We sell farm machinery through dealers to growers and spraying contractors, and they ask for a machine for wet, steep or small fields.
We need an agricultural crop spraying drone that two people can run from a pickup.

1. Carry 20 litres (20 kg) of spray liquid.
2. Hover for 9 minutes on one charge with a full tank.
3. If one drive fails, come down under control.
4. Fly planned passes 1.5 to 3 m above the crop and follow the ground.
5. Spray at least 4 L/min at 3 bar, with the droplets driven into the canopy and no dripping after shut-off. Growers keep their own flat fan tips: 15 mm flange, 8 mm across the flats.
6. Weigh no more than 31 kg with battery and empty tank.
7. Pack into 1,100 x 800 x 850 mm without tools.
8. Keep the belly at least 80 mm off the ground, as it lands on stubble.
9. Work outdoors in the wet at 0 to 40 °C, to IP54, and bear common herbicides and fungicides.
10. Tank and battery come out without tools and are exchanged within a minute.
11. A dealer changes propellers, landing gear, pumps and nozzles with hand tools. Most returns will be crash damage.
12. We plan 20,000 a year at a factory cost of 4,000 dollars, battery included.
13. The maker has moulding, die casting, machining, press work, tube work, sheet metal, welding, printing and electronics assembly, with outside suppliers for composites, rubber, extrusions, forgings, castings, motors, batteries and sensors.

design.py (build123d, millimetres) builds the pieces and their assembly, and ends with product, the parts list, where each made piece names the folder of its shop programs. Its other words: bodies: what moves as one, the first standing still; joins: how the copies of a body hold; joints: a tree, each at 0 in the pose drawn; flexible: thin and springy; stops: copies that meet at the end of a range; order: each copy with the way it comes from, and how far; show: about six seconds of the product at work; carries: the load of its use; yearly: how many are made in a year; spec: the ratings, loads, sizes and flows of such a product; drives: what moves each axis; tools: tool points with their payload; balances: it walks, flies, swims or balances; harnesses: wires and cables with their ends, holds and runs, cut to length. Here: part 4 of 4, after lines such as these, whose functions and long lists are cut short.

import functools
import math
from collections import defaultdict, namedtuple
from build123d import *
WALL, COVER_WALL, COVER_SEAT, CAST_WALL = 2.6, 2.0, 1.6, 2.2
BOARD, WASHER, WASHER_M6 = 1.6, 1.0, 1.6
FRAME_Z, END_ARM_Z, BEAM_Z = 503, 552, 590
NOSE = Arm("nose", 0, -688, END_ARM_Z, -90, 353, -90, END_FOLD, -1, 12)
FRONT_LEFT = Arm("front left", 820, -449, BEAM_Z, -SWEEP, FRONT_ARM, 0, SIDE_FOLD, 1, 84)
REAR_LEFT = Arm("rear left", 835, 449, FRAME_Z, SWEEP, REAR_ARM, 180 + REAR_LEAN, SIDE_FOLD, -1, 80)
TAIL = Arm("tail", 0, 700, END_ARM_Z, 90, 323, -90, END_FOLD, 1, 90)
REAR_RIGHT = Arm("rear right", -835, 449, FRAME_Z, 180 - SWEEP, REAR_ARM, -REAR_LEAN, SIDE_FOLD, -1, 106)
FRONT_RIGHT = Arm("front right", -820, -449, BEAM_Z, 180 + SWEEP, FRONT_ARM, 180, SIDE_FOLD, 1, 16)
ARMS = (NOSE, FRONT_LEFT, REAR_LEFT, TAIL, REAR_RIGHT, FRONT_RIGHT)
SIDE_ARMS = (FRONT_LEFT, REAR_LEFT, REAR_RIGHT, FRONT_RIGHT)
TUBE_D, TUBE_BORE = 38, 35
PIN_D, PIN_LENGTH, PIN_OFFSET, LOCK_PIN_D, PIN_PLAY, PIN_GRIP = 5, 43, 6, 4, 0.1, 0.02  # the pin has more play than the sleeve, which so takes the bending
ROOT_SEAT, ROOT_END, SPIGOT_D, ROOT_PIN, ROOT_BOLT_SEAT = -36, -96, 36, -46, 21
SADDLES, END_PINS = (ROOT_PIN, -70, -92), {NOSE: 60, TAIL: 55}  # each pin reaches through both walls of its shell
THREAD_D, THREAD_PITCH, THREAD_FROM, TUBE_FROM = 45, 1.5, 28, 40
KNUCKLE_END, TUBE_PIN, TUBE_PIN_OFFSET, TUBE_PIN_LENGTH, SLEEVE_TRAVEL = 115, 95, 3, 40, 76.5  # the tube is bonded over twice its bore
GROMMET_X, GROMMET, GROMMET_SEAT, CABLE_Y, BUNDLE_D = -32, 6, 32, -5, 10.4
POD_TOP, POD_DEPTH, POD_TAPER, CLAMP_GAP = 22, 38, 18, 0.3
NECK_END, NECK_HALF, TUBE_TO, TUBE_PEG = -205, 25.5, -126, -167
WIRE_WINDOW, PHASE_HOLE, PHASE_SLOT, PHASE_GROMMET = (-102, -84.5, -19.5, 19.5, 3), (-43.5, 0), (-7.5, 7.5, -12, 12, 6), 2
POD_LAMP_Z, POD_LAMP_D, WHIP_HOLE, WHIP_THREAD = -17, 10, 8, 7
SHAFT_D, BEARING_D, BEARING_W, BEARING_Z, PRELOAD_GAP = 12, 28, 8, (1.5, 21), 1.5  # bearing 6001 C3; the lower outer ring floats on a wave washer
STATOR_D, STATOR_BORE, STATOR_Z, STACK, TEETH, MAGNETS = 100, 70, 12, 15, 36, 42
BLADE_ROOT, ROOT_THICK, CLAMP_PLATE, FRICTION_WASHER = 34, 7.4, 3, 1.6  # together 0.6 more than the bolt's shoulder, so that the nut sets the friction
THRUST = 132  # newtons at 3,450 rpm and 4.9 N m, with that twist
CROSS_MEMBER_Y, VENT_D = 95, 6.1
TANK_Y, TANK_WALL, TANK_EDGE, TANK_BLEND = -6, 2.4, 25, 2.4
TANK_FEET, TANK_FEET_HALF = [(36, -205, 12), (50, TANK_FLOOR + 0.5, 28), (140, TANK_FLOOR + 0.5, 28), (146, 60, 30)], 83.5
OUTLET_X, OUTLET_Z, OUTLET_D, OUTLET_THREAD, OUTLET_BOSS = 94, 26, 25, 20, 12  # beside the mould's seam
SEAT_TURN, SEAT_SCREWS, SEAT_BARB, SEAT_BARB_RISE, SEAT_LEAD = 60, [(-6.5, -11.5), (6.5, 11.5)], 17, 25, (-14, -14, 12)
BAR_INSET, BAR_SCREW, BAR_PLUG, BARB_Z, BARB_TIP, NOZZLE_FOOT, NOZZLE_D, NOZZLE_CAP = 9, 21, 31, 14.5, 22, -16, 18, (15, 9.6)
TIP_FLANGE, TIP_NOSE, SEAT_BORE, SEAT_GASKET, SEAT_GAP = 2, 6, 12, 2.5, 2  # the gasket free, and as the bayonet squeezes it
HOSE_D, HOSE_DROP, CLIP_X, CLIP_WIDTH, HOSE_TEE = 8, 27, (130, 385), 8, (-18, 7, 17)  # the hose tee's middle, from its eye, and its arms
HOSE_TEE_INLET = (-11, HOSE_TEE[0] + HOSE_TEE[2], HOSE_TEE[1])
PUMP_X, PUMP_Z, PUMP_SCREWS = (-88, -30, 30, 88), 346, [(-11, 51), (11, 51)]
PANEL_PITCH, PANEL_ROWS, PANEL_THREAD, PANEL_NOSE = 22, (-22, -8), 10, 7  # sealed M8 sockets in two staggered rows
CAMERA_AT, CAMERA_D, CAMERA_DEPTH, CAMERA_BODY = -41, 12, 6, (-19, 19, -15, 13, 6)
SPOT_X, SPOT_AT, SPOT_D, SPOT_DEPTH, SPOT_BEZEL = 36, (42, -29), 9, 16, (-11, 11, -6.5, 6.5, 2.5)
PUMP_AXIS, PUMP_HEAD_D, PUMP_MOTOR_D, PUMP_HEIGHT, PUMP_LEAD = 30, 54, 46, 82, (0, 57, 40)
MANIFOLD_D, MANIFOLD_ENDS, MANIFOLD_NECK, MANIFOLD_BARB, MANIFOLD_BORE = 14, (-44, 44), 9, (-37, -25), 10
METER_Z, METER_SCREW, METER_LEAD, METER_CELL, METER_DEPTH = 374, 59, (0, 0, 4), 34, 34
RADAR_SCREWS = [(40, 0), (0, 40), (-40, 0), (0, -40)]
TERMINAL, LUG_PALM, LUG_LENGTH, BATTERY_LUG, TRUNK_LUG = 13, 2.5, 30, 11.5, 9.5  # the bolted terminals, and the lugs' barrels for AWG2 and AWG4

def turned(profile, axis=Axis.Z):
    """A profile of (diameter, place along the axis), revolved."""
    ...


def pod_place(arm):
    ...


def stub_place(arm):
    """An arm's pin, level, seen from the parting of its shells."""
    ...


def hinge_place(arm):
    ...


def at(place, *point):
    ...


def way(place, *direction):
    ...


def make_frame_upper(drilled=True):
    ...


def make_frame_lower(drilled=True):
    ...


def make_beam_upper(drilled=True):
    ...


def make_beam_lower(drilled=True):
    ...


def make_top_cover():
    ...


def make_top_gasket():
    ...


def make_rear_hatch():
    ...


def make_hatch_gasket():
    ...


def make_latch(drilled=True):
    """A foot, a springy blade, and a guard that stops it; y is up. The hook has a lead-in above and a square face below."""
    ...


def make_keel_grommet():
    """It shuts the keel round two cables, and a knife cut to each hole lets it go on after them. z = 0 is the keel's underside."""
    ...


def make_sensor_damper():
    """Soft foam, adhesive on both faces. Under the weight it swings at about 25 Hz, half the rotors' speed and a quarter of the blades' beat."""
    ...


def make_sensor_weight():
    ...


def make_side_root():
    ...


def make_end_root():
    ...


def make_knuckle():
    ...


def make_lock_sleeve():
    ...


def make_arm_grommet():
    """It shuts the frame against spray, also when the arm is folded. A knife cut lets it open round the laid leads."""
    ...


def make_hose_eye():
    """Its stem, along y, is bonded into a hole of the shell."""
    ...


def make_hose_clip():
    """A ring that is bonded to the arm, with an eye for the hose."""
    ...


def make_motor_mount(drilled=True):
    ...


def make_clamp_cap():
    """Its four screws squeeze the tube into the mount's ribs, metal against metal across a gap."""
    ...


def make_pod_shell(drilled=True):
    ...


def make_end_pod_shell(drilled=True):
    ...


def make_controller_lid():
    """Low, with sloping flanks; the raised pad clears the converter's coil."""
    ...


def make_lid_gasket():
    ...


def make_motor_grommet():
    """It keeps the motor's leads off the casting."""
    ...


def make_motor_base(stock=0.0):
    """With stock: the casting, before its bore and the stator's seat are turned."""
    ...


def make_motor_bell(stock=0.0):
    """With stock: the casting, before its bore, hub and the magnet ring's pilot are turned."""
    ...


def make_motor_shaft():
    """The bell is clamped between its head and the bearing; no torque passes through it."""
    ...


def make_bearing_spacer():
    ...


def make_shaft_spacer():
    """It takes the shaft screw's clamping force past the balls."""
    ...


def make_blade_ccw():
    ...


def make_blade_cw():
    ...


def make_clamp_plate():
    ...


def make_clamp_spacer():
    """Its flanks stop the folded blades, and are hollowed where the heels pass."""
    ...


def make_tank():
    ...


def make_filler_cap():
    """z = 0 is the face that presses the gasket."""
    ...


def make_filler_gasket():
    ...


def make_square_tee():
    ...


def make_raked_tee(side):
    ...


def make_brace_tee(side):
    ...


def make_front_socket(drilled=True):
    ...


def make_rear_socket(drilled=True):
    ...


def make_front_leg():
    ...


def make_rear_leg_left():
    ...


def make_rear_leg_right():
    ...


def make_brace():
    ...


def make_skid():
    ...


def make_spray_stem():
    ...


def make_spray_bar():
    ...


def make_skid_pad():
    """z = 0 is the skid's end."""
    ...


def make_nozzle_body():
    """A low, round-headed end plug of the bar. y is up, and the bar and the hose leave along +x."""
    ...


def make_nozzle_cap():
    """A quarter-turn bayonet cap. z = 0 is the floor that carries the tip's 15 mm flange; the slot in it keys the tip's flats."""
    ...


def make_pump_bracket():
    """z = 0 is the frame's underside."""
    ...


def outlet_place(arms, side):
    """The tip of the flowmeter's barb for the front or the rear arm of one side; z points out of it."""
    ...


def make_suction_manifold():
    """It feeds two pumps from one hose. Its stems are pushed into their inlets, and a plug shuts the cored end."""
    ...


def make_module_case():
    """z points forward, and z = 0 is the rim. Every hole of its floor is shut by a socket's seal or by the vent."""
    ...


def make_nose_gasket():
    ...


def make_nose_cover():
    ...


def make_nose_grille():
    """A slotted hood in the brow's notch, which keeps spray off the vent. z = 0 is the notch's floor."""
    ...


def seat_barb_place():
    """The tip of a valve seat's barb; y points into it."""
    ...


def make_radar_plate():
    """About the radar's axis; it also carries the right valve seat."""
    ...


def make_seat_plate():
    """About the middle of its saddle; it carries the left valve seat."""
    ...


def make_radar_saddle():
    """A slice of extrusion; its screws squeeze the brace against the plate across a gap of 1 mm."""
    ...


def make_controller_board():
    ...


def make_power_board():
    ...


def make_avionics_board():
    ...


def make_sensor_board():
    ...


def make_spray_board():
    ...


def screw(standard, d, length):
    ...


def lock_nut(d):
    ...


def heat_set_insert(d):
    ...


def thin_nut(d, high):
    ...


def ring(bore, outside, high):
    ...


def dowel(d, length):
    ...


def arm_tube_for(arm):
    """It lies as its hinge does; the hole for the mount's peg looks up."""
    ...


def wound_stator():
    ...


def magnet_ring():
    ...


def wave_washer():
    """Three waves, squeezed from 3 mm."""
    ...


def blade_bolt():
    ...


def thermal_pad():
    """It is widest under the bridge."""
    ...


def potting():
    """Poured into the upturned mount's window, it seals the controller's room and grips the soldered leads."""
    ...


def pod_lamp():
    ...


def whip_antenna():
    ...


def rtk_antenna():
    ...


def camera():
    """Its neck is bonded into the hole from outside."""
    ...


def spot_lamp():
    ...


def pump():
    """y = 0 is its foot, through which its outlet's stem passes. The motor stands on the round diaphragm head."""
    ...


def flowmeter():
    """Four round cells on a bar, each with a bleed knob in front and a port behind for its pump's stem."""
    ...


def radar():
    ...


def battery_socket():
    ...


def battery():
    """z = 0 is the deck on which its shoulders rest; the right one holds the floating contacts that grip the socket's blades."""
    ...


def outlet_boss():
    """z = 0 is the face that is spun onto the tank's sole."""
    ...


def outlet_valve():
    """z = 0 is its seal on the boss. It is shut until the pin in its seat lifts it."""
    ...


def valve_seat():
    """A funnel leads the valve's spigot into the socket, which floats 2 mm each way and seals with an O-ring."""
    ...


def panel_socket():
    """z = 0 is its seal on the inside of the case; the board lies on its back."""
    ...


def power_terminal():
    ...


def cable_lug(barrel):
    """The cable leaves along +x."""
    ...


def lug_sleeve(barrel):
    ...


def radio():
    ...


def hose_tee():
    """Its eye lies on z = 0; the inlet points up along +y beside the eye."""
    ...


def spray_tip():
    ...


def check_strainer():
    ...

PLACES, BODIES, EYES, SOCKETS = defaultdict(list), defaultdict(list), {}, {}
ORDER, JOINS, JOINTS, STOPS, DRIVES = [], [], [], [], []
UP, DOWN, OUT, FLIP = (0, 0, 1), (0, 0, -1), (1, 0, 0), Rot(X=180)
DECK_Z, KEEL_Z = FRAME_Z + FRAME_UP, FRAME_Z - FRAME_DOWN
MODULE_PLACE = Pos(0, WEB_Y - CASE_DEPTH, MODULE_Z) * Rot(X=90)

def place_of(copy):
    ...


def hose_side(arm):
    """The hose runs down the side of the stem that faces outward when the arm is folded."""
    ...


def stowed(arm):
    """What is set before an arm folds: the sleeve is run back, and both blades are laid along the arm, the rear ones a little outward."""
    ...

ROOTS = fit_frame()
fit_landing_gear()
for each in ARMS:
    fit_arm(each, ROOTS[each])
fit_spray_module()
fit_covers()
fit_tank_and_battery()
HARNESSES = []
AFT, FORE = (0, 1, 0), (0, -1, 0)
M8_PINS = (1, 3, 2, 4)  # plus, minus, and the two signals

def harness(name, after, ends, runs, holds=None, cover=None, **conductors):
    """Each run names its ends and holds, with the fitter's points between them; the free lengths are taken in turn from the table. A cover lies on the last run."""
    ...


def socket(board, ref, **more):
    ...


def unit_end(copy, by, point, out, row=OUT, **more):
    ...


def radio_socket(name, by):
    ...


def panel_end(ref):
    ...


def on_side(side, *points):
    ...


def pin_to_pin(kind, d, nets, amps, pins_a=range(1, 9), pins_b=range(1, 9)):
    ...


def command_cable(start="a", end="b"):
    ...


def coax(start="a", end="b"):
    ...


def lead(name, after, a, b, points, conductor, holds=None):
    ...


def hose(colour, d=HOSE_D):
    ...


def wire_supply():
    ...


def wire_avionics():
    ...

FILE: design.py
def wire_arm(k, arm):
    board, controller, hinge, pod = f"Power board-{1 + (arm.y < 0)}", f"Controller board-{k}", hinge_place(arm), pod_place(arm)
    side, name = (arm.x > 0) - (arm.x < 0), arm.name.capitalize()
    outlet = 4 - side * (1 if arm.y > 0 else -1)
    if not side:
        fork, along, inboard = ((0, 292, END_ARM_Z + 5), (0, 0.98, -0.2), []) if arm.y > 0 else ((0, -226, 572), (0, -0.7, -0.7), [])
    elif arm.y > 0:
        fork, along, inboard = (side * 62, 252, 549), (side * 0.6, -0.25, -0.75), on_side(side, (84, 241, 516), (104, 224, 497), (113, 200, 497))
    else:
        fork, along, inboard = (side * 50, -193, 594), (side, 0, 0), []
    ends = {"power": socket(board, f"J{outlet}"), "bus": socket(board, f"J{outlet + 3}"),
            "feed": socket(controller, "J1", out=DOWN, after=controller), "command": socket(controller, "J3", out=DOWN, after=controller)}
    holds = {"inner fork": {"at": fork, "along": along}, "outer fork": {"at": at(pod, -150, 0, -4), "along": way(pod, *OUT)},
             "grommet": {"by": f"Arm grommet-{k}", "at": at(hinge, GROMMET_X + GROMMET / 2, CABLE_Y, 0), "along": way(hinge, *OUT), "after": f"Arm grommet-{k}"}}
    runs, cables = [["power", "inner fork"], ["bus", "inner fork"], ["outer fork", "feed"], ["outer fork", "command"]], [command_cable("bus", "command")]
    if side and arm.y < 0:
        ends |= {"radio": radio_socket("left" if side > 0 else "right", "SMA"), "whip": unit_end(f"Whip antenna-{1 + (side < 0)}", "SMA", (0, 0, WHIP_THREAD), UP)}
        runs += [["radio", (-14, -172, 604), "inner fork"], ["outer fork", at(pod, -70, -10, -12), at(pod, -20, -6, -2), "whip"]]
        cables.append(coax("radio", "whip"))
    runs.append(["inner fork", *inboard, at(hinge, SADDLES[1] if arm == TAIL else ROOT_END, CABLE_Y, 0), "grommet", at(hinge, 0, CABLE_Y, 0), at(hinge, TUBE_PIN, 0, -7), "outer fork"])
    harness(f"{name} arm", ROOTS[arm], ends, runs, holds, "braid", cables=cables,
            wires=[[net, f"power.{pin}", f"feed.{pin}", f"4 mm2 silicone {colour}", 40] for net, pin, colour in (("GND", 1, "black"), ("VBAT", 2, "red"))])
    lead(f"{name} motor", controller, socket(controller, "J2", out=DOWN), unit_end(f"Stator-{k}", "lead", (*PHASE_HOLE, STATOR_Z - 3), DOWN, AFT, pitch=7.5), [at(pod, -66, 0, -6)],
         [[net, f"a.{pin}", f"b.{pin}", f"4 mm2 silicone {colour}", 40] for pin, (net, colour) in enumerate(zip("UVW", ("red", "yellow", "blue")), 1)])
    lamp = f"{'Red' if arm.y < 0 else 'Green'} pod lamp-{sum((other.y < 0) == (arm.y < 0) for other in ARMS[:k])}"
    lead(f"{name} lamp", controller, socket(controller, "J4", out=DOWN), unit_end(lamp, "JST GH 2", (0, 0, -6), DOWN), [at(pod, -76, 20, 8), "dab", at(pod, 18, -22, -8)],
         [["+12V", "a.1", "b.1", "AWG26 red", 0.1], ["LAMP", "a.2", "b.2", "AWG26 black", 0.1]],
         {"dab": {"by": "glue", "on": f"Motor mount-{k}", "at": at(pod, -45, 22, POD_TOP - CAST_WALL - 1.2), "along": way(pod, *OUT)}})


def wire_spray_module():
    board = "Spray board-1"

    def tied_to_pump(k, side):
        return {"tie": {"tie": f"Pump-{k}", "at": at(place_of(f"Pump-{k}") * Pos(0, PUMP_AXIS) * Rot(Z=-35 * side), 0, PUMP_MOTOR_D / 2 + 2.6, 62), "along": UP}}

    for k in range(1, 5):
        lead(f"Pump {k}", f"Pump-{k}", panel_end(f"J{k + 1}"), unit_end(f"Pump-{k}", "lead", PUMP_LEAD, UP), [], pin_to_pin("4x0.34 cable", 4.4, f"VSPRAY GND SPEED{k} TACHO{k}", 0.5, M8_PINS))
    lead("Flowmeter", "Flowmeter-1", panel_end("J6"), unit_end("Flowmeter-1", "lead", METER_LEAD, AFT), [(11, -104, 432), (1, -116, 386)], pin_to_pin("4x0.25 twisted-pair cable", 3.8, "+12V GND AUXH AUXL", 0.2, M8_PINS))
    lead("Radar", "Radar-1", panel_end("J7"), unit_end("Radar-1", "lead", (0, 0, 0), UP), [(-24, -104, 445), "tie", (-6, -104, 360), (0, -80, 308), (-30, -14, 268)],
         pin_to_pin("4x0.34 twisted-pair cable", 4.4, "VSPRAY GND AUXH AUXL", 0.3, M8_PINS), tied_to_pump(2, 1))
    for k, side, pump_number in ((1, -1, 2), (2, 1, 3)):
        lead(f"Level switch {k}", "Radar-1", panel_end(f"J{k + 7}"), unit_end(f"Valve seat-{k}", "lead", on_side(side, SEAT_LEAD)[0], (-side, -1, 0), UP),
             [(side * 52, -101, 442), "tie", *on_side(side, (43, -101, 352), (30, -70, 312), (32, -26, 278), (46, -22, 234))], pin_to_pin("2x0.14 cable", 3, f"LEVEL{k} GND", 0.01, M8_PINS), tied_to_pump(pump_number, side))
        lead(f"Spot lamp {k}", "Nose gasket-1", socket(board, f"J{k + 11}"), unit_end(f"Spot lamp-{k}", "JST GH 2", (0, 0, -SPOT_DEPTH), DOWN), [at(MODULE_PLACE, side * 22, 36, 38)],
             [["+12V", "a.1", "b.1", "AWG26 red", 0.25], ["SPOT", "a.2", "b.2", "AWG26 black", 0.25]])
    lead("Camera", "Nose gasket-1", socket(board, "J11"), unit_end("Camera-1", "JST GH 3", (0, 0, -CAMERA_DEPTH), DOWN), [at(MODULE_PLACE, 0, 22, 36)],
         [[net, f"a.{pin}", f"b.{pin}", f"AWG28 {colour}", 0.1] for pin, (net, colour) in enumerate((("+12V", "red"), ("GND", "black"), ("VIDEO", "yellow")), 1)])


def plumb():
    for k in (1, 2):
        lead(f"Suction hose {k}", "Radar-1", unit_end(f"Valve seat-{k}", "fitting", seat_barb_place().position, way(seat_barb_place(), *FORE)),
             unit_end(f"Suction manifold-{k}", "fitting", (*MANIFOLD_BARB, 0), FORE), [], hose("white", 12))
    for k, arm in enumerate(SIDE_ARMS):
        side, front, name, fitting = 1 if arm.x > 0 else -1, arm.y < 0, arm.name.capitalize(), f"Hose tee-{k + 1}"
        stub, pod, outlet = Pos(Z=arm.z) * stub_place(arm), pod_place(arm), outlet_place("front" if front else "rear", side)
        holds = {f"clip {n}": {"by": f"Hose clip-{2 * k + n}", "at": at(place_of(f"Hose clip-{2 * k + n}"), HOSE_DROP, 0, CLIP_WIDTH / 2), "along": way(pod, *OUT)} for n in (1, 2)}
        holds |= {hold: {"by": eye, "at": place_of(eye).position, "along": way(place_of(eye), *UP)} for hold, eye in zip(("stub", "rail"), EYES[arm][::-1])}
        inboard = (on_side(side, (106, -191, 422), (130, -191, 505)) if front else
                   [*on_side(side, (108, -176, 444), (155, -152, 466), (186, -92, 468)), "rail", *on_side(side, (152, 85, 470), (120, 125, 466), (125, 168, 468))])
        lead(f"{name} hose", "Radar-1", unit_end("Flowmeter-1", "fitting", outlet.position, way(outlet, *UP), AFT), unit_end(fitting, "fitting", HOSE_TEE_INLET, AFT),
             [*inboard, "stub", at(stub, 20, -16 * side, -33) if front else at(stub, 20, 0, -55), "clip 1", "clip 2", at(pod, -150, 23 * hose_side(arm), -60)], hose("white" if front else "black"), holds)
        for n in (1, 2):
            barb = unit_end(f"Nozzle body-{2 * k + n}", "fitting", (BARB_TIP, BARB_Z, 0), OUT, UP)
            toward = -round(barb["out"].dot(way(place_of(fitting), *OUT)))
            lead(f"{name} nozzle hose {n}", f"@{arm.name} spray bar", unit_end(fitting, "fitting", (toward * HOSE_TEE[2], *HOSE_TEE[:2]), (toward, 0, 0), UP), barb, [], hose("white" if front else "black"))


wire_supply()
wire_avionics()
for number, each in enumerate(ARMS, 1):
    wire_arm(number, each)
wire_spray_module()
plumb()


# ---------------------------------------------------------------- the product

CARBON, BLACK, GREY, ORANGE = "#34363b plastic", "#1e1f22 plastic", "#5c5f66 plastic", "#f04a14 plastic"
ANODISED, PAINT, RUBBER, STAINLESS = "#24252a anodised", "#26272b paint", "black rubber", "stainless steel"
MOTOR_KIT = "frameless outer-rotor brushless motor, stator 100 x 15, 75 rpm/V, 52 V 2400 W, sensorless"
MOTOR_BEARING = "sealed ball bearing 6001-2RS C3, 12 x 28 x 8, stainless"
LUG_AWG2, LUG_AWG4 = (f"insulated tubular cable lug AWG{size}, M6, tinned copper with nylon sleeve" for size in (2, 4))


def thread(male, d, pitch, start, end):
    return {"male": male, "d": d, "pitch": pitch, "from": start, "to": end}


def m4_holes(ends):
    return [thread(False, 4, 0.7, *pair) for pair in ends]


def made(folder, material, finish, **more):
    return {"folder": folder, "material": material, "finish": finish, **more}


def bought(name, finish, grams, threads=None):
    return {"bought": name, "finish": finish, "grams": grams} | ({"threads": threads} if threads else {})


def standard(name):
    return {"bought": name, "finish": STAINLESS}


def carbon_tube(arm):
    length = arm.length + TUBE_TO - TUBE_FROM
    return bought(f"carbon fibre tube {TUBE_D} x {TUBE_BORE}, {length} long", CARBON, round(0.27 * length)) | {"material": "carbon fibre"}


def copies(piece, shape):
    return [place * shape for place in PLACES[piece]]


def show():
    parked = {name: value for arm in ARMS for name, value in stowed(arm).items()}
    return [{"move": {f"{arm.name} rotor": parked[f"{arm.name} rotor"] + arm.hand * 1800 for arm in ARMS}, "seconds": 3, "steady": True},
            {"move": {name: value for name, value in parked.items() if "rotor" not in name}, "seconds": 1},
            {"move": {f"{arm.name} fold": arm.fold for arm in (NOSE, TAIL, REAR_LEFT, REAR_RIGHT)}, "seconds": 1.2},
            {"move": {f"{arm.name} fold": arm.fold for arm in (FRONT_LEFT, FRONT_RIGHT)}, "seconds": 1.2}]


if __name__ == "__main__":
    assembly = Compound(children=[
        *copies("Frame lower shell", make_frame_lower()),  # Frame lower shell
        *copies("Frame upper shell", make_frame_upper()),  # Frame upper shell
        *copies("Beam lower shell", make_beam_lower()),  # Beam lower shell
        *copies("Beam upper shell", make_beam_upper()),  # Beam upper shell
        *copies("Top cover", make_top_cover()),  # Top cover
        *copies("Top gasket", make_top_gasket()),  # Top gasket
        *copies("Rear hatch", make_rear_hatch()),  # Rear hatch
        *copies("Hatch gasket", make_hatch_gasket()),  # Hatch gasket
        *copies("Battery latch", make_latch()),  # Battery latch
        *copies("Tank latch", make_latch()),  # Tank latch
        *copies("Keel grommet", make_keel_grommet()),  # Keel grommet
        *copies("Sensor damper", make_sensor_damper()),  # Sensor damper
        *copies("Sensor weight", make_sensor_weight()),  # Sensor weight
        *copies("Side hinge root", make_side_root()),  # Side hinge root
        *copies("End hinge root", make_end_root()),  # End hinge root
        *copies("Hinge knuckle", make_knuckle()),  # Hinge knuckle
        *copies("Lock sleeve", make_lock_sleeve()),  # Lock sleeve
        *copies("Arm grommet", make_arm_grommet()),  # Arm grommet
        *copies("Hose eye", make_hose_eye()),  # Hose eye
        *copies("Hose clip", make_hose_clip()),  # Hose clip
        *copies("Motor mount", make_motor_mount()),  # Motor mount
        *copies("Clamp cap", make_clamp_cap()),  # Clamp cap
        *copies("Pod shell", make_pod_shell()),  # Pod shell
        *copies("End pod shell", make_end_pod_shell()),  # End pod shell
        *copies("Controller lid", make_controller_lid()),  # Controller lid
        *copies("Lid gasket", make_lid_gasket()),  # Lid gasket
        *copies("Motor grommet", make_motor_grommet()),  # Motor grommet
        *copies("Motor base", make_motor_base()),  # Motor base
        *copies("Motor bell", make_motor_bell()),  # Motor bell
        *copies("Motor shaft", make_motor_shaft()),  # Motor shaft
        *copies("Bearing spacer", make_bearing_spacer()),  # Bearing spacer
        *copies("Shaft spacer", make_shaft_spacer()),  # Shaft spacer
        *copies("Propeller blade CCW", make_blade_ccw()),  # Propeller blade CCW
        *copies("Propeller blade CW", make_blade_cw()),  # Propeller blade CW
        *copies("Clamp plate", make_clamp_plate()),  # Clamp plate
        *copies("Clamp spacer", make_clamp_spacer()),  # Clamp spacer
        *copies("Tank", make_tank()),  # Tank
        *copies("Filler cap", make_filler_cap()),  # Filler cap
        *copies("Filler gasket", make_filler_gasket()),  # Filler gasket
        *copies("Front leg socket", make_front_socket()),  # Front leg socket
        *copies("Rear leg socket", make_rear_socket()),  # Rear leg socket
        *copies("Square tee", make_square_tee()),  # Square tee
        *copies("Raked tee half A", make_raked_tee(1)),  # Raked tee half A
        *copies("Raked tee half B", make_raked_tee(-1)),  # Raked tee half B
        *copies("Brace tee half A", make_brace_tee(1)),  # Brace tee half A
        *copies("Brace tee half B", make_brace_tee(-1)),  # Brace tee half B
        *copies("Front leg", make_front_leg()),  # Front leg
        *copies("Rear leg left", make_rear_leg_left()),  # Rear leg left
        *copies("Rear leg right", make_rear_leg_right()),  # Rear leg right
        *copies("Brace", make_brace()),  # Brace
        *copies("Skid", make_skid()),  # Skid
        *copies("Skid pad", make_skid_pad()),  # Skid pad
        *copies("Spray stem", make_spray_stem()),  # Spray stem
        *copies("Spray bar", make_spray_bar()),  # Spray bar
        *copies("Nozzle body", make_nozzle_body()),  # Nozzle body
        *copies("Nozzle cap", make_nozzle_cap()),  # Nozzle cap
        *copies("Pump bracket", make_pump_bracket()),  # Pump bracket
        *copies("Module case", make_module_case()),  # Module case
        *copies("Nose gasket", make_nose_gasket()),  # Nose gasket
        *copies("Nose cover", make_nose_cover()),  # Nose cover
        *copies("Nose grille", make_nose_grille()),  # Nose grille
        *copies("Suction manifold", make_suction_manifold()),  # Suction manifold
        *copies("Radar plate", make_radar_plate()),  # Radar plate
        *copies("Seat plate", make_seat_plate()),  # Seat plate
        *copies("Radar saddle", make_radar_saddle()),  # Radar saddle
        *copies("Controller board", make_controller_board()),  # Controller board
        *copies("Power board", make_power_board()),  # Power board
        *copies("Avionics board", make_avionics_board()),  # Avionics board
        *copies("Sensor board", make_sensor_board()),  # Sensor board
        *copies("Spray board", make_spray_board()),  # Spray board
        *copies("Nose arm tube", arm_tube_for(NOSE)),  # Nose arm tube
        *copies("Front left arm tube", arm_tube_for(FRONT_LEFT)),  # Front left arm tube
        *copies("Rear left arm tube", arm_tube_for(REAR_LEFT)),  # Rear left arm tube
        *copies("Tail arm tube", arm_tube_for(TAIL)),  # Tail arm tube
        *copies("Rear right arm tube", arm_tube_for(REAR_RIGHT)),  # Rear right arm tube
        *copies("Front right arm tube", arm_tube_for(FRONT_RIGHT)),  # Front right arm tube
        *copies("Stator", wound_stator()),  # Stator
        *copies("Magnet ring", magnet_ring()),  # Magnet ring
        *copies("Bearing outer ring", ring(17.2, BEARING_D, BEARING_W)),  # Bearing outer ring
        *copies("Bearing inner ring", ring(SHAFT_D, 17.1, BEARING_W)),  # Bearing inner ring
        *copies("Shaft washer", ring(5.3, 15, 1.2)),  # Shaft washer
        *copies("Preload wave washer", wave_washer()),  # Preload wave washer
        *copies("Blade bolt", blade_bolt()),  # Blade bolt
        *copies("Friction washer", ring(8.4, 16, FRICTION_WASHER)),  # Friction washer
        *copies("Thermal pad", thermal_pad()),  # Thermal pad
        *copies("Red pod lamp", pod_lamp()),  # Red pod lamp
        *copies("Green pod lamp", pod_lamp()),  # Green pod lamp
        *copies("Whip antenna", whip_antenna()),  # Whip antenna
        *copies("RTK antenna", rtk_antenna()),  # RTK antenna
        *copies("Camera", camera()),  # Camera
        *copies("Spot lamp", spot_lamp()),  # Spot lamp
        *copies("Pump", pump()),  # Pump
        *copies("Flowmeter", flowmeter()),  # Flowmeter
        *copies("Radar", radar()),  # Radar
        *copies("Battery", battery()),  # Battery
        *copies("Battery socket", battery_socket()),  # Battery socket
        *copies("Power terminal", power_terminal()),  # Power terminal
        *copies("Battery lug", cable_lug(BATTERY_LUG)),  # Battery lug
        *copies("Trunk lug", cable_lug(TRUNK_LUG)),  # Trunk lug
        *copies("Battery lug sleeve", lug_sleeve(BATTERY_LUG)),  # Battery lug sleeve
        *copies("Trunk lug sleeve", lug_sleeve(TRUNK_LUG)),  # Trunk lug sleeve
        *copies("Radio", radio()),  # Radio
        *copies("Panel socket 3-pole", panel_socket()),  # Panel socket 3-pole
        *copies("Panel socket 4-pole", panel_socket()),  # Panel socket 4-pole
        *copies("Panel socket 5-pole", panel_socket()),  # Panel socket 5-pole
        *copies("Panel nut", thin_nut(PANEL_THREAD, 2.5)),  # Panel nut
        *copies("Potting", potting()),  # Potting
        *copies("Outlet boss", outlet_boss()),  # Outlet boss
        *copies("Outlet valve", outlet_valve()),  # Outlet valve
        *copies("Valve seat", valve_seat()),  # Valve seat
        *copies("Vent valve", turned([(0, -6), (VENT_D - 1, -6), (VENT_D + 0.9, -3), (VENT_D + 0.4, -2.8), (VENT_D + 0.4, 0), (14, 0), (12, 2), (0, 2)])),  # Vent valve
        *copies("Hose tee", hose_tee()),  # Hose tee
        *copies("Manifold plug", turned([(0, -8), (MANIFOLD_BORE - 1, -8), (MANIFOLD_BORE, -7), (MANIFOLD_BORE + 0.15, 0), (MANIFOLD_D, 0), (MANIFOLD_D - 1, 2), (0, 2)])),  # Manifold plug
        *copies("Check strainer", check_strainer()),  # Check strainer
        *copies("Seat gasket", ring(SEAT_BORE, NOZZLE_D, SEAT_GASKET)),  # Seat gasket
        *copies("Spray tip", spray_tip()),  # Spray tip
        *copies("Hinge pin", dowel(PIN_D, PIN_LENGTH)),  # Hinge pin
        *copies("Nose root pin", dowel(LOCK_PIN_D, END_PINS[NOSE])),  # Nose root pin
        *copies("Tail root pin", dowel(LOCK_PIN_D, END_PINS[TAIL])),  # Tail root pin
        *copies("Sleeve O-ring", Torus(23, 1)),  # Sleeve O-ring
        *copies("Frame washer", ring(5.3, 10, WASHER)),  # Frame washer
        *copies("Washer M6", ring(6.4, 12, WASHER_M6)),  # Washer M6
        *copies("Antenna nut, thread lock", thin_nut(WHIP_HOLE, 4)),  # Antenna nut, thread lock
        *copies("Tube pin", dowel(LOCK_PIN_D, TUBE_PIN_LENGTH)),  # Tube pin
        *copies("Frame screw", screw("TAPPING", 4.2, 16)),  # Frame screw
        *copies("Cover screw", screw("TAPPING", 2.9, 9.5)),  # Cover screw
        *copies("Beam bolt", screw("ISO4762", 5, 65)),  # Beam bolt
        *copies("Terminal screw, thread lock", screw("ISO4762", 6, 16)),  # Terminal screw, thread lock
        *copies("Root bolt", screw("ISO7380", 5, 50)),  # Root bolt
        *copies("Leg insert", heat_set_insert(5)),  # Leg insert
        *copies("Leg screw, thread lock", screw("ISO4762", 5, 16)),  # Leg screw, thread lock
        *copies("Tee bolt", screw("ISO7380", 4, 40)),  # Tee bolt
        *copies("Unit screw, thread lock", screw("ISO7380", 4, 8)),  # Unit screw, thread lock
        *copies("Controller screw, thread lock", screw("ISO7380", 3, 8)),  # Controller screw, thread lock
        *copies("Shaft screw, thread lock", screw("ISO7380", 5, 12)),  # Shaft screw, thread lock
        *copies("Motor screw, thread lock", screw("ISO4762", 4, 16)),  # Motor screw, thread lock
        *copies("Short screw, thread lock", screw("ISO4762", 4, 12)),  # Short screw, thread lock
        *copies("Lid screw, thread lock", screw("ISO7380", 4, 16)),  # Lid screw, thread lock
        *copies("Long screw, thread lock", screw("ISO7380", 4, 25)),  # Long screw, thread lock
        *copies("Tee nut", lock_nut(4)),  # Tee nut
        *copies("Frame nut", lock_nut(5)),  # Frame nut
        *copies("Blade nut", lock_nut(6)),  # Blade nut
    ])

product = {
    "name": "Agricultural crop spraying drone, folding hexacopter with 20 litre tank",
    "yearly": 20000,
    "pieces": {
        "Frame lower shell": made("frame_lower", "PA6-GF30", CARBON),
        "Frame upper shell": made("frame_upper", "PA6-GF30", CARBON),
        "Beam lower shell": made("beam_lower", "PA6-GF30", CARBON),
        "Beam upper shell": made("beam_upper", "PA6-GF30", CARBON),
        "Top cover": made("top_cover", "ASA", CARBON),
        "Top gasket": made("top_gasket", "foam", RUBBER),
        "Rear hatch": made("rear_hatch", "ASA", CARBON),
        "Hatch gasket": made("hatch_gasket", "foam", RUBBER),
        "Battery latch": made("battery_latch", "PA6-GF30", BLACK),
        "Tank latch": made("battery_latch", "PA6-GF30", BLACK),
        "Keel grommet": made("keel_grommet", "rubber EPDM", RUBBER),
        "Sensor damper": made("sensor_damper", "foam", RUBBER),
        "Sensor weight": made("sensor_weight", "mild steel S235", "zinc steel"),
        "Side hinge root": made("side_root", "aluminium 6061-T6", ANODISED),
        "End hinge root": made("end_root", "aluminium 6061-T6", ANODISED),
        "Hinge knuckle": made("knuckle", "aluminium 6061-T6", ANODISED, threads=[thread(True, THREAD_D, THREAD_PITCH, (THREAD_FROM + 2.5, 0, 0), (TUBE_FROM, 0, 0))]),
        "Lock sleeve": made("lock_sleeve", "aluminium 6061-T6", ANODISED, threads=[thread(False, THREAD_D, THREAD_PITCH, (THREAD_FROM + 2.5, 0, 0), (TUBE_FROM, 0, 0))]),
        "Arm grommet": made("arm_grommet", "rubber EPDM", RUBBER),
        "Hose eye": made("hose_eye", "PA6", BLACK),
        "Hose clip": made("hose_clip", "PA6", BLACK),
        "Motor mount": made("motor_mount", "aluminium A380", PAINT),
        "Clamp cap": made("clamp_cap", "aluminium A380", PAINT),
        "Pod shell": made("pod_shell", "PA6-GF30", BLACK),
        "End pod shell": made("end_pod_shell", "PA6-GF30", BLACK),
        "Controller lid": made("controller_lid", "aluminium A380", PAINT),
        "Lid gasket": made("lid_gasket", "rubber EPDM", RUBBER),
        "Motor grommet": made("motor_grommet", "rubber EPDM", RUBBER),
        "Motor base": made("motor_base", "aluminium A380", PAINT),
        "Motor bell": made("motor_bell", "aluminium A380", PAINT),
        "Motor shaft": made("motor_shaft", "stainless steel 303", "stainless steel"),
        "Bearing spacer": made("bearing_spacer", "aluminium 6061-T6", "aluminium"),
        "Shaft spacer": made("shaft_spacer", "aluminium 6061-T6", "aluminium"),
        "Propeller blade CCW": made("blade_ccw", "PA6-GF30", GREY),
        "Propeller blade CW": made("blade_cw", "PA6-GF30", GREY),
        "Clamp plate": made("clamp_plate", "aluminium 7075-T6", ANODISED),
        "Clamp spacer": made("clamp_spacer", "aluminium A380", PAINT),
        "Tank": made("tank", "HDPE", "#f2f2f0 plastic"),
        "Filler cap": made("filler_cap", "PP", GREY),
        "Filler gasket": made("filler_gasket", "rubber FKM", RUBBER),
        "Front leg socket": made("front_socket", "PA6-GF30", BLACK),
        "Rear leg socket": made("rear_socket", "PA6-GF30", BLACK),
        "Square tee": made("square_tee", "PA6-GF30", BLACK),
        "Raked tee half A": made("raked_tee_a", "PA6-GF30", BLACK),
        "Raked tee half B": made("raked_tee_b", "PA6-GF30", BLACK),
        "Brace tee half A": made("brace_tee_a", "PA6-GF30", BLACK),
        "Brace tee half B": made("brace_tee_b", "PA6-GF30", BLACK),
        "Front leg": made("front_leg", "aluminium 6061-T6", ANODISED),
        "Rear leg left": made("rear_leg_left", "aluminium 6061-T6", ANODISED),
        "Rear leg right": made("rear_leg_right", "aluminium 6061-T6", ANODISED),
        "Brace": made("brace", "aluminium 6061-T6", ANODISED),
        "Skid": made("skid", "aluminium 6061-T6", ANODISED),
        "Skid pad": made("skid_pad", "rubber EPDM", RUBBER),
        "Spray stem": made("spray_stem", "aluminium 6061-T6", ANODISED),
        "Spray bar": made("spray_bar", "aluminium 6061-T6", ANODISED),
        "Nozzle body": made("nozzle_body", "PP-GF30", BLACK),
        "Nozzle cap": made("nozzle_cap", "PP-GF30", ORANGE),
        "Pump bracket": made("pump_bracket", "aluminium 5052-H32", ANODISED),
        "Module case": made("module_case", "ASA", BLACK),
        "Nose gasket": made("nose_gasket", "foam", RUBBER),
        "Nose cover": made("nose_cover", "ASA", ORANGE),
        "Nose grille": made("nose_grille", "ASA", BLACK),
        "Suction manifold": made("suction_manifold", "PP-GF30", BLACK),
        "Radar plate": made("radar_plate", "aluminium 5052-H32", ANODISED),
        "Seat plate": made("seat_plate", "aluminium 5052-H32", ANODISED),
        "Radar saddle": made("radar_saddle", "aluminium 6063-T6", ANODISED),
        "Controller board": made("controller_board", "FR4", "green"),
        "Power board": made("power_board", "FR4", "green"),
        "Avionics board": made("avionics_board", "FR4", "green"),
        "Sensor board": made("sensor_board", "FR4", "green"),
        "Spray board": made("spray_board", "FR4", "green"),
        "Nose arm tube": carbon_tube(NOSE),
        "Front left arm tube": carbon_tube(FRONT_LEFT),
        "Rear left arm tube": carbon_tube(REAR_LEFT),
        "Tail arm tube": carbon_tube(TAIL),
        "Rear right arm tube": carbon_tube(REAR_RIGHT),
        "Front right arm tube": carbon_tube(FRONT_RIGHT),
        "Stator": bought(MOTOR_KIT, "copper", 270),
        "Magnet ring": bought(MOTOR_KIT, PAINT, 150),
        "Bearing outer ring": bought(MOTOR_BEARING, STAINLESS, 15),
        "Bearing inner ring": bought(MOTOR_BEARING, STAINLESS, 7),
        "Shaft washer": bought("large washer ISO 7093 M5, stainless", STAINLESS, 1.5),
        "Preload wave washer": bought("bearing preload wave washer 22 x 27.4 x 0.3, free height 3, 60 N, stainless spring steel", STAINLESS, 0.5) | {"flexible": True},
        "Blade bolt": bought("shoulder screw ISO 7379 8 x 16, M6, stainless", STAINLESS, 14, [thread(True, 6, 1, (0, 0, -16), (0, 0, -27))]),
        "Friction washer": {"bought": "NYLON M8"},
        "Thermal pad": bought("soft silicone thermal pad 1.25 mm, 3 W/mK", "grey rubber", 5) | {"material": "silicone"},
        "Red pod lamp": bought("sealed LED lamp, red, 12 V 1 W", "#e02020 plastic", 4),
        "Green pod lamp": bought("sealed LED lamp, green, 12 V 1 W", "#20a040 plastic", 4),
        "Whip antenna": bought("flexible dipole antenna 2.4 and 5.8 GHz with bulkhead thread and SMA socket", BLACK, 12, [thread(True, WHIP_HOLE, 1, (0, 0, 0), (0, 0, WHIP_THREAD))]),
        "RTK antenna": bought("helical multiband GNSS antenna with I2C compass, base seal and leads", CARBON, 58),
        "Camera": bought("sealed AHD camera 1280 x 960, 98 degrees, 12 V 1 W", BLACK, 20),
        "Spot lamp": bought("sealed LED spot lamp 12 V 3 W", BLACK, 14),
        "Pump": bought("brushless diaphragm pump with driver, on a rubber foot, 52 V 25 W, 1.5 L/min, 4 bar, FKM valves, 10 mm push-in ports", BLACK, 290, m4_holes([((x, 0, z), (x, 8, z)) for x, z in PUMP_SCREWS])),
        "Flowmeter": bought("four-channel electromagnetic flowmeter with bleed valves, 12 V 2 W", BLACK, 240, m4_holes([((x, 0, 0), (x, -8, 0)) for x in (-METER_SCREW, METER_SCREW)])),
        "Radar": bought("rotating radar 24 GHz, IP67, 52 V 15 W", BLACK, 520, m4_holes([((x, y, 0), (x, y, -8)) for x, y in RADAR_SCREWS])),
        "Battery": bought("lithium battery pack 14S 51.8 V 22 Ah with switch, fuse, protection board and thermistor", "#6b6e73 paint", 7800),
        "Battery socket": bought("blade connector 60 V 280 A, four blades a pole, with flange seal and AWG2 leads", BLACK, 80),
        "Power terminal": bought("board power terminal M6, 13 x 13, 25 pins, 250 A, tinned brass", "tin", 16, [thread(False, 6, 1, (0, 0, 0), (0, 0, TERMINAL))]) | {"material": "brass"},
        "Battery lug": bought(LUG_AWG2, "tin", 13) | {"material": "copper"},
        "Trunk lug": bought(LUG_AWG4, "tin", 10) | {"material": "copper"},
        "Battery lug sleeve": bought(LUG_AWG2, BLACK, 0.7) | {"material": "PA6"},
        "Trunk lug sleeve": bought(LUG_AWG4, BLACK, 0.6) | {"material": "PA6"},
        "Radio": bought("digital video and control air unit, 2.4 and 5.8 GHz, with H.264 encoder, AHD input, serial port and two SMA sockets, 25 to 60 V 4 W", "aluminium", 40),
        **{f"Panel socket {pins}-pole": bought(f"M8 board connector, {pins} poles, IP67 with panel seal, 60 V {3 if pins == 5 else 4} A", "nickel", 6, [thread(True, PANEL_THREAD, 0.75, (0, 0, 0), (0, 0, -PANEL_NOSE))])
           for pins in (3, 4, 5)},
        "Panel nut": bought("connector nut M10 x 0.75", "nickel", 1.5, [thread(False, PANEL_THREAD, 0.75, (0, 0, 0), (0, 0, 2.5))]),
        "Potting": bought("two-part silicone potting compound", "grey rubber", 3) | {"material": "silicone"},

        "Outlet boss": bought("spin-weld tank boss M20 x 1.5", "#f2f2f0 plastic", 6, [thread(False, OUTLET_THREAD, 1.5, (0, 0, -OUTLET_BOSS), (0, 0, TANK_WALL))]) | {"material": "HDPE"},
        "Outlet valve": bought("self-sealing tank valve M20 x 1.5 with FKM seal and strainer, 16 mm spigot", BLACK, 20, [thread(True, OUTLET_THREAD, 1.5, (0, 0, 0), (0, 0, 13))]),
        "Valve seat": bought("floating seat for a 16 mm tank valve, with level switch and a barb for hose 12 x 8", BLACK, 40, m4_holes([((x, y, 0), (x, y, 8)) for x, y in SEAT_SCREWS])),
        "Vent valve": bought("push-in vent valve 6 mm", RUBBER, 1) | {"material": "rubber FKM"},
        "Hose tee": bought("push-in tee 8 mm with fixing eye", BLACK, 8),
        "Manifold plug": bought("tapered sealing plug 10 mm", BLACK, 1) | {"material": "HDPE"},
        "Check strainer": bought("tip strainer with check valve", BLACK, 3),
        "Seat gasket": bought(f"nozzle seat gasket {NOZZLE_D} x {SEAT_BORE} x {SEAT_GASKET}, 60 Shore A", RUBBER, 1) | {"material": "rubber FKM"},
        "Spray tip": bought("flat fan spray tip 110 degrees, size 015, 15 mm flange", ORANGE, 2),
        "Hinge pin": standard(f"ISO2338 {PIN_D}x{PIN_LENGTH}"),
        "Nose root pin": standard("ISO2338 4x60"),
        "Tail root pin": standard("ISO2338 4x55"),
        "Sleeve O-ring": {"bought": "ORING 44x2", "material": "rubber FKM"},
        "Frame washer": standard("ISO7089 M5"),
        "Washer M6": standard("ISO7089 M6"),
        "Antenna nut, thread lock": standard("ISO4035 M8x1"),
        "Tube pin": standard("ISO2338 4x40"),
        "Frame screw": standard("TAPPING 4.2x16"),
        "Cover screw": standard("TAPPING 2.9x9.5"),
        "Beam bolt": standard("ISO4762 M5x65"),
        "Terminal screw, thread lock": standard("ISO4762 M6x16"),
        "Root bolt": standard("ISO7380 M5x50"),
        "Leg insert": {"bought": "INSERT M5x10"},
        "Leg screw, thread lock": standard("ISO4762 M5x16"),
        "Tee bolt": standard("ISO7380 M4x40"),
        "Unit screw, thread lock": standard("ISO7380 M4x8"),
        "Controller screw, thread lock": standard("ISO7380 M3x8"),
        "Shaft screw, thread lock": standard("ISO7380 M5x12"),
        "Motor screw, thread lock": standard("ISO4762 M4x16"),
        "Short screw, thread lock": standard("ISO4762 M4x12"),
        "Lid screw, thread lock": standard("ISO7380 M4x16"),
        "Long screw, thread lock": standard("ISO7380 M4x25"),
        "Tee nut": standard("ISO10511 M4"),
        "Frame nut": standard("ISO7040 M5"),
        "Blade nut": standard("ISO7040 M6"),
    },
    "bodies": dict(BODIES),
    "joins": JOINS,
    "joints": JOINTS,
    "stops": STOPS,
    "drives": DRIVES,
    "harnesses": HARNESSES,
    "order": ORDER,
    "show": show(),
    "balances": True,
    "tools": [{"on": "Tank-1", "at": [0, TANK_Y, DECK_Z + TANK_FEET[0][1]], "payload_kg": 20}],
    "carries": [{"on": ["Tank-1"], "newtons": 200}],
    # The mass is with battery and empty tank, but without cables and hoses; power and run time are for hover with a full one, at 49.6 kg
    "spec": {"grams": 29600, "volts": 51.8, "watts": 6600, "run_hours": 0.17, "ip": 54, "use": "outdoor, wet", "celsius": [0, 40], "rpm": 3885,
             "loads": [{"on": f"Motor mount-{k}", "newtons": THRUST, "way": UP, "at": (arm.x, arm.y, arm.z + POD_TOP)} for k, arm in enumerate(ARMS, 1)],
             "flows": [{"of": "water", "bar": 3, "in": at(PLACES["Nozzle body"][0], BARB_TIP - 1, BARB_Z, 0), "out": at(PLACES["Spray tip"][0], 0, 0, 3 - TIP_NOSE)}]},
}
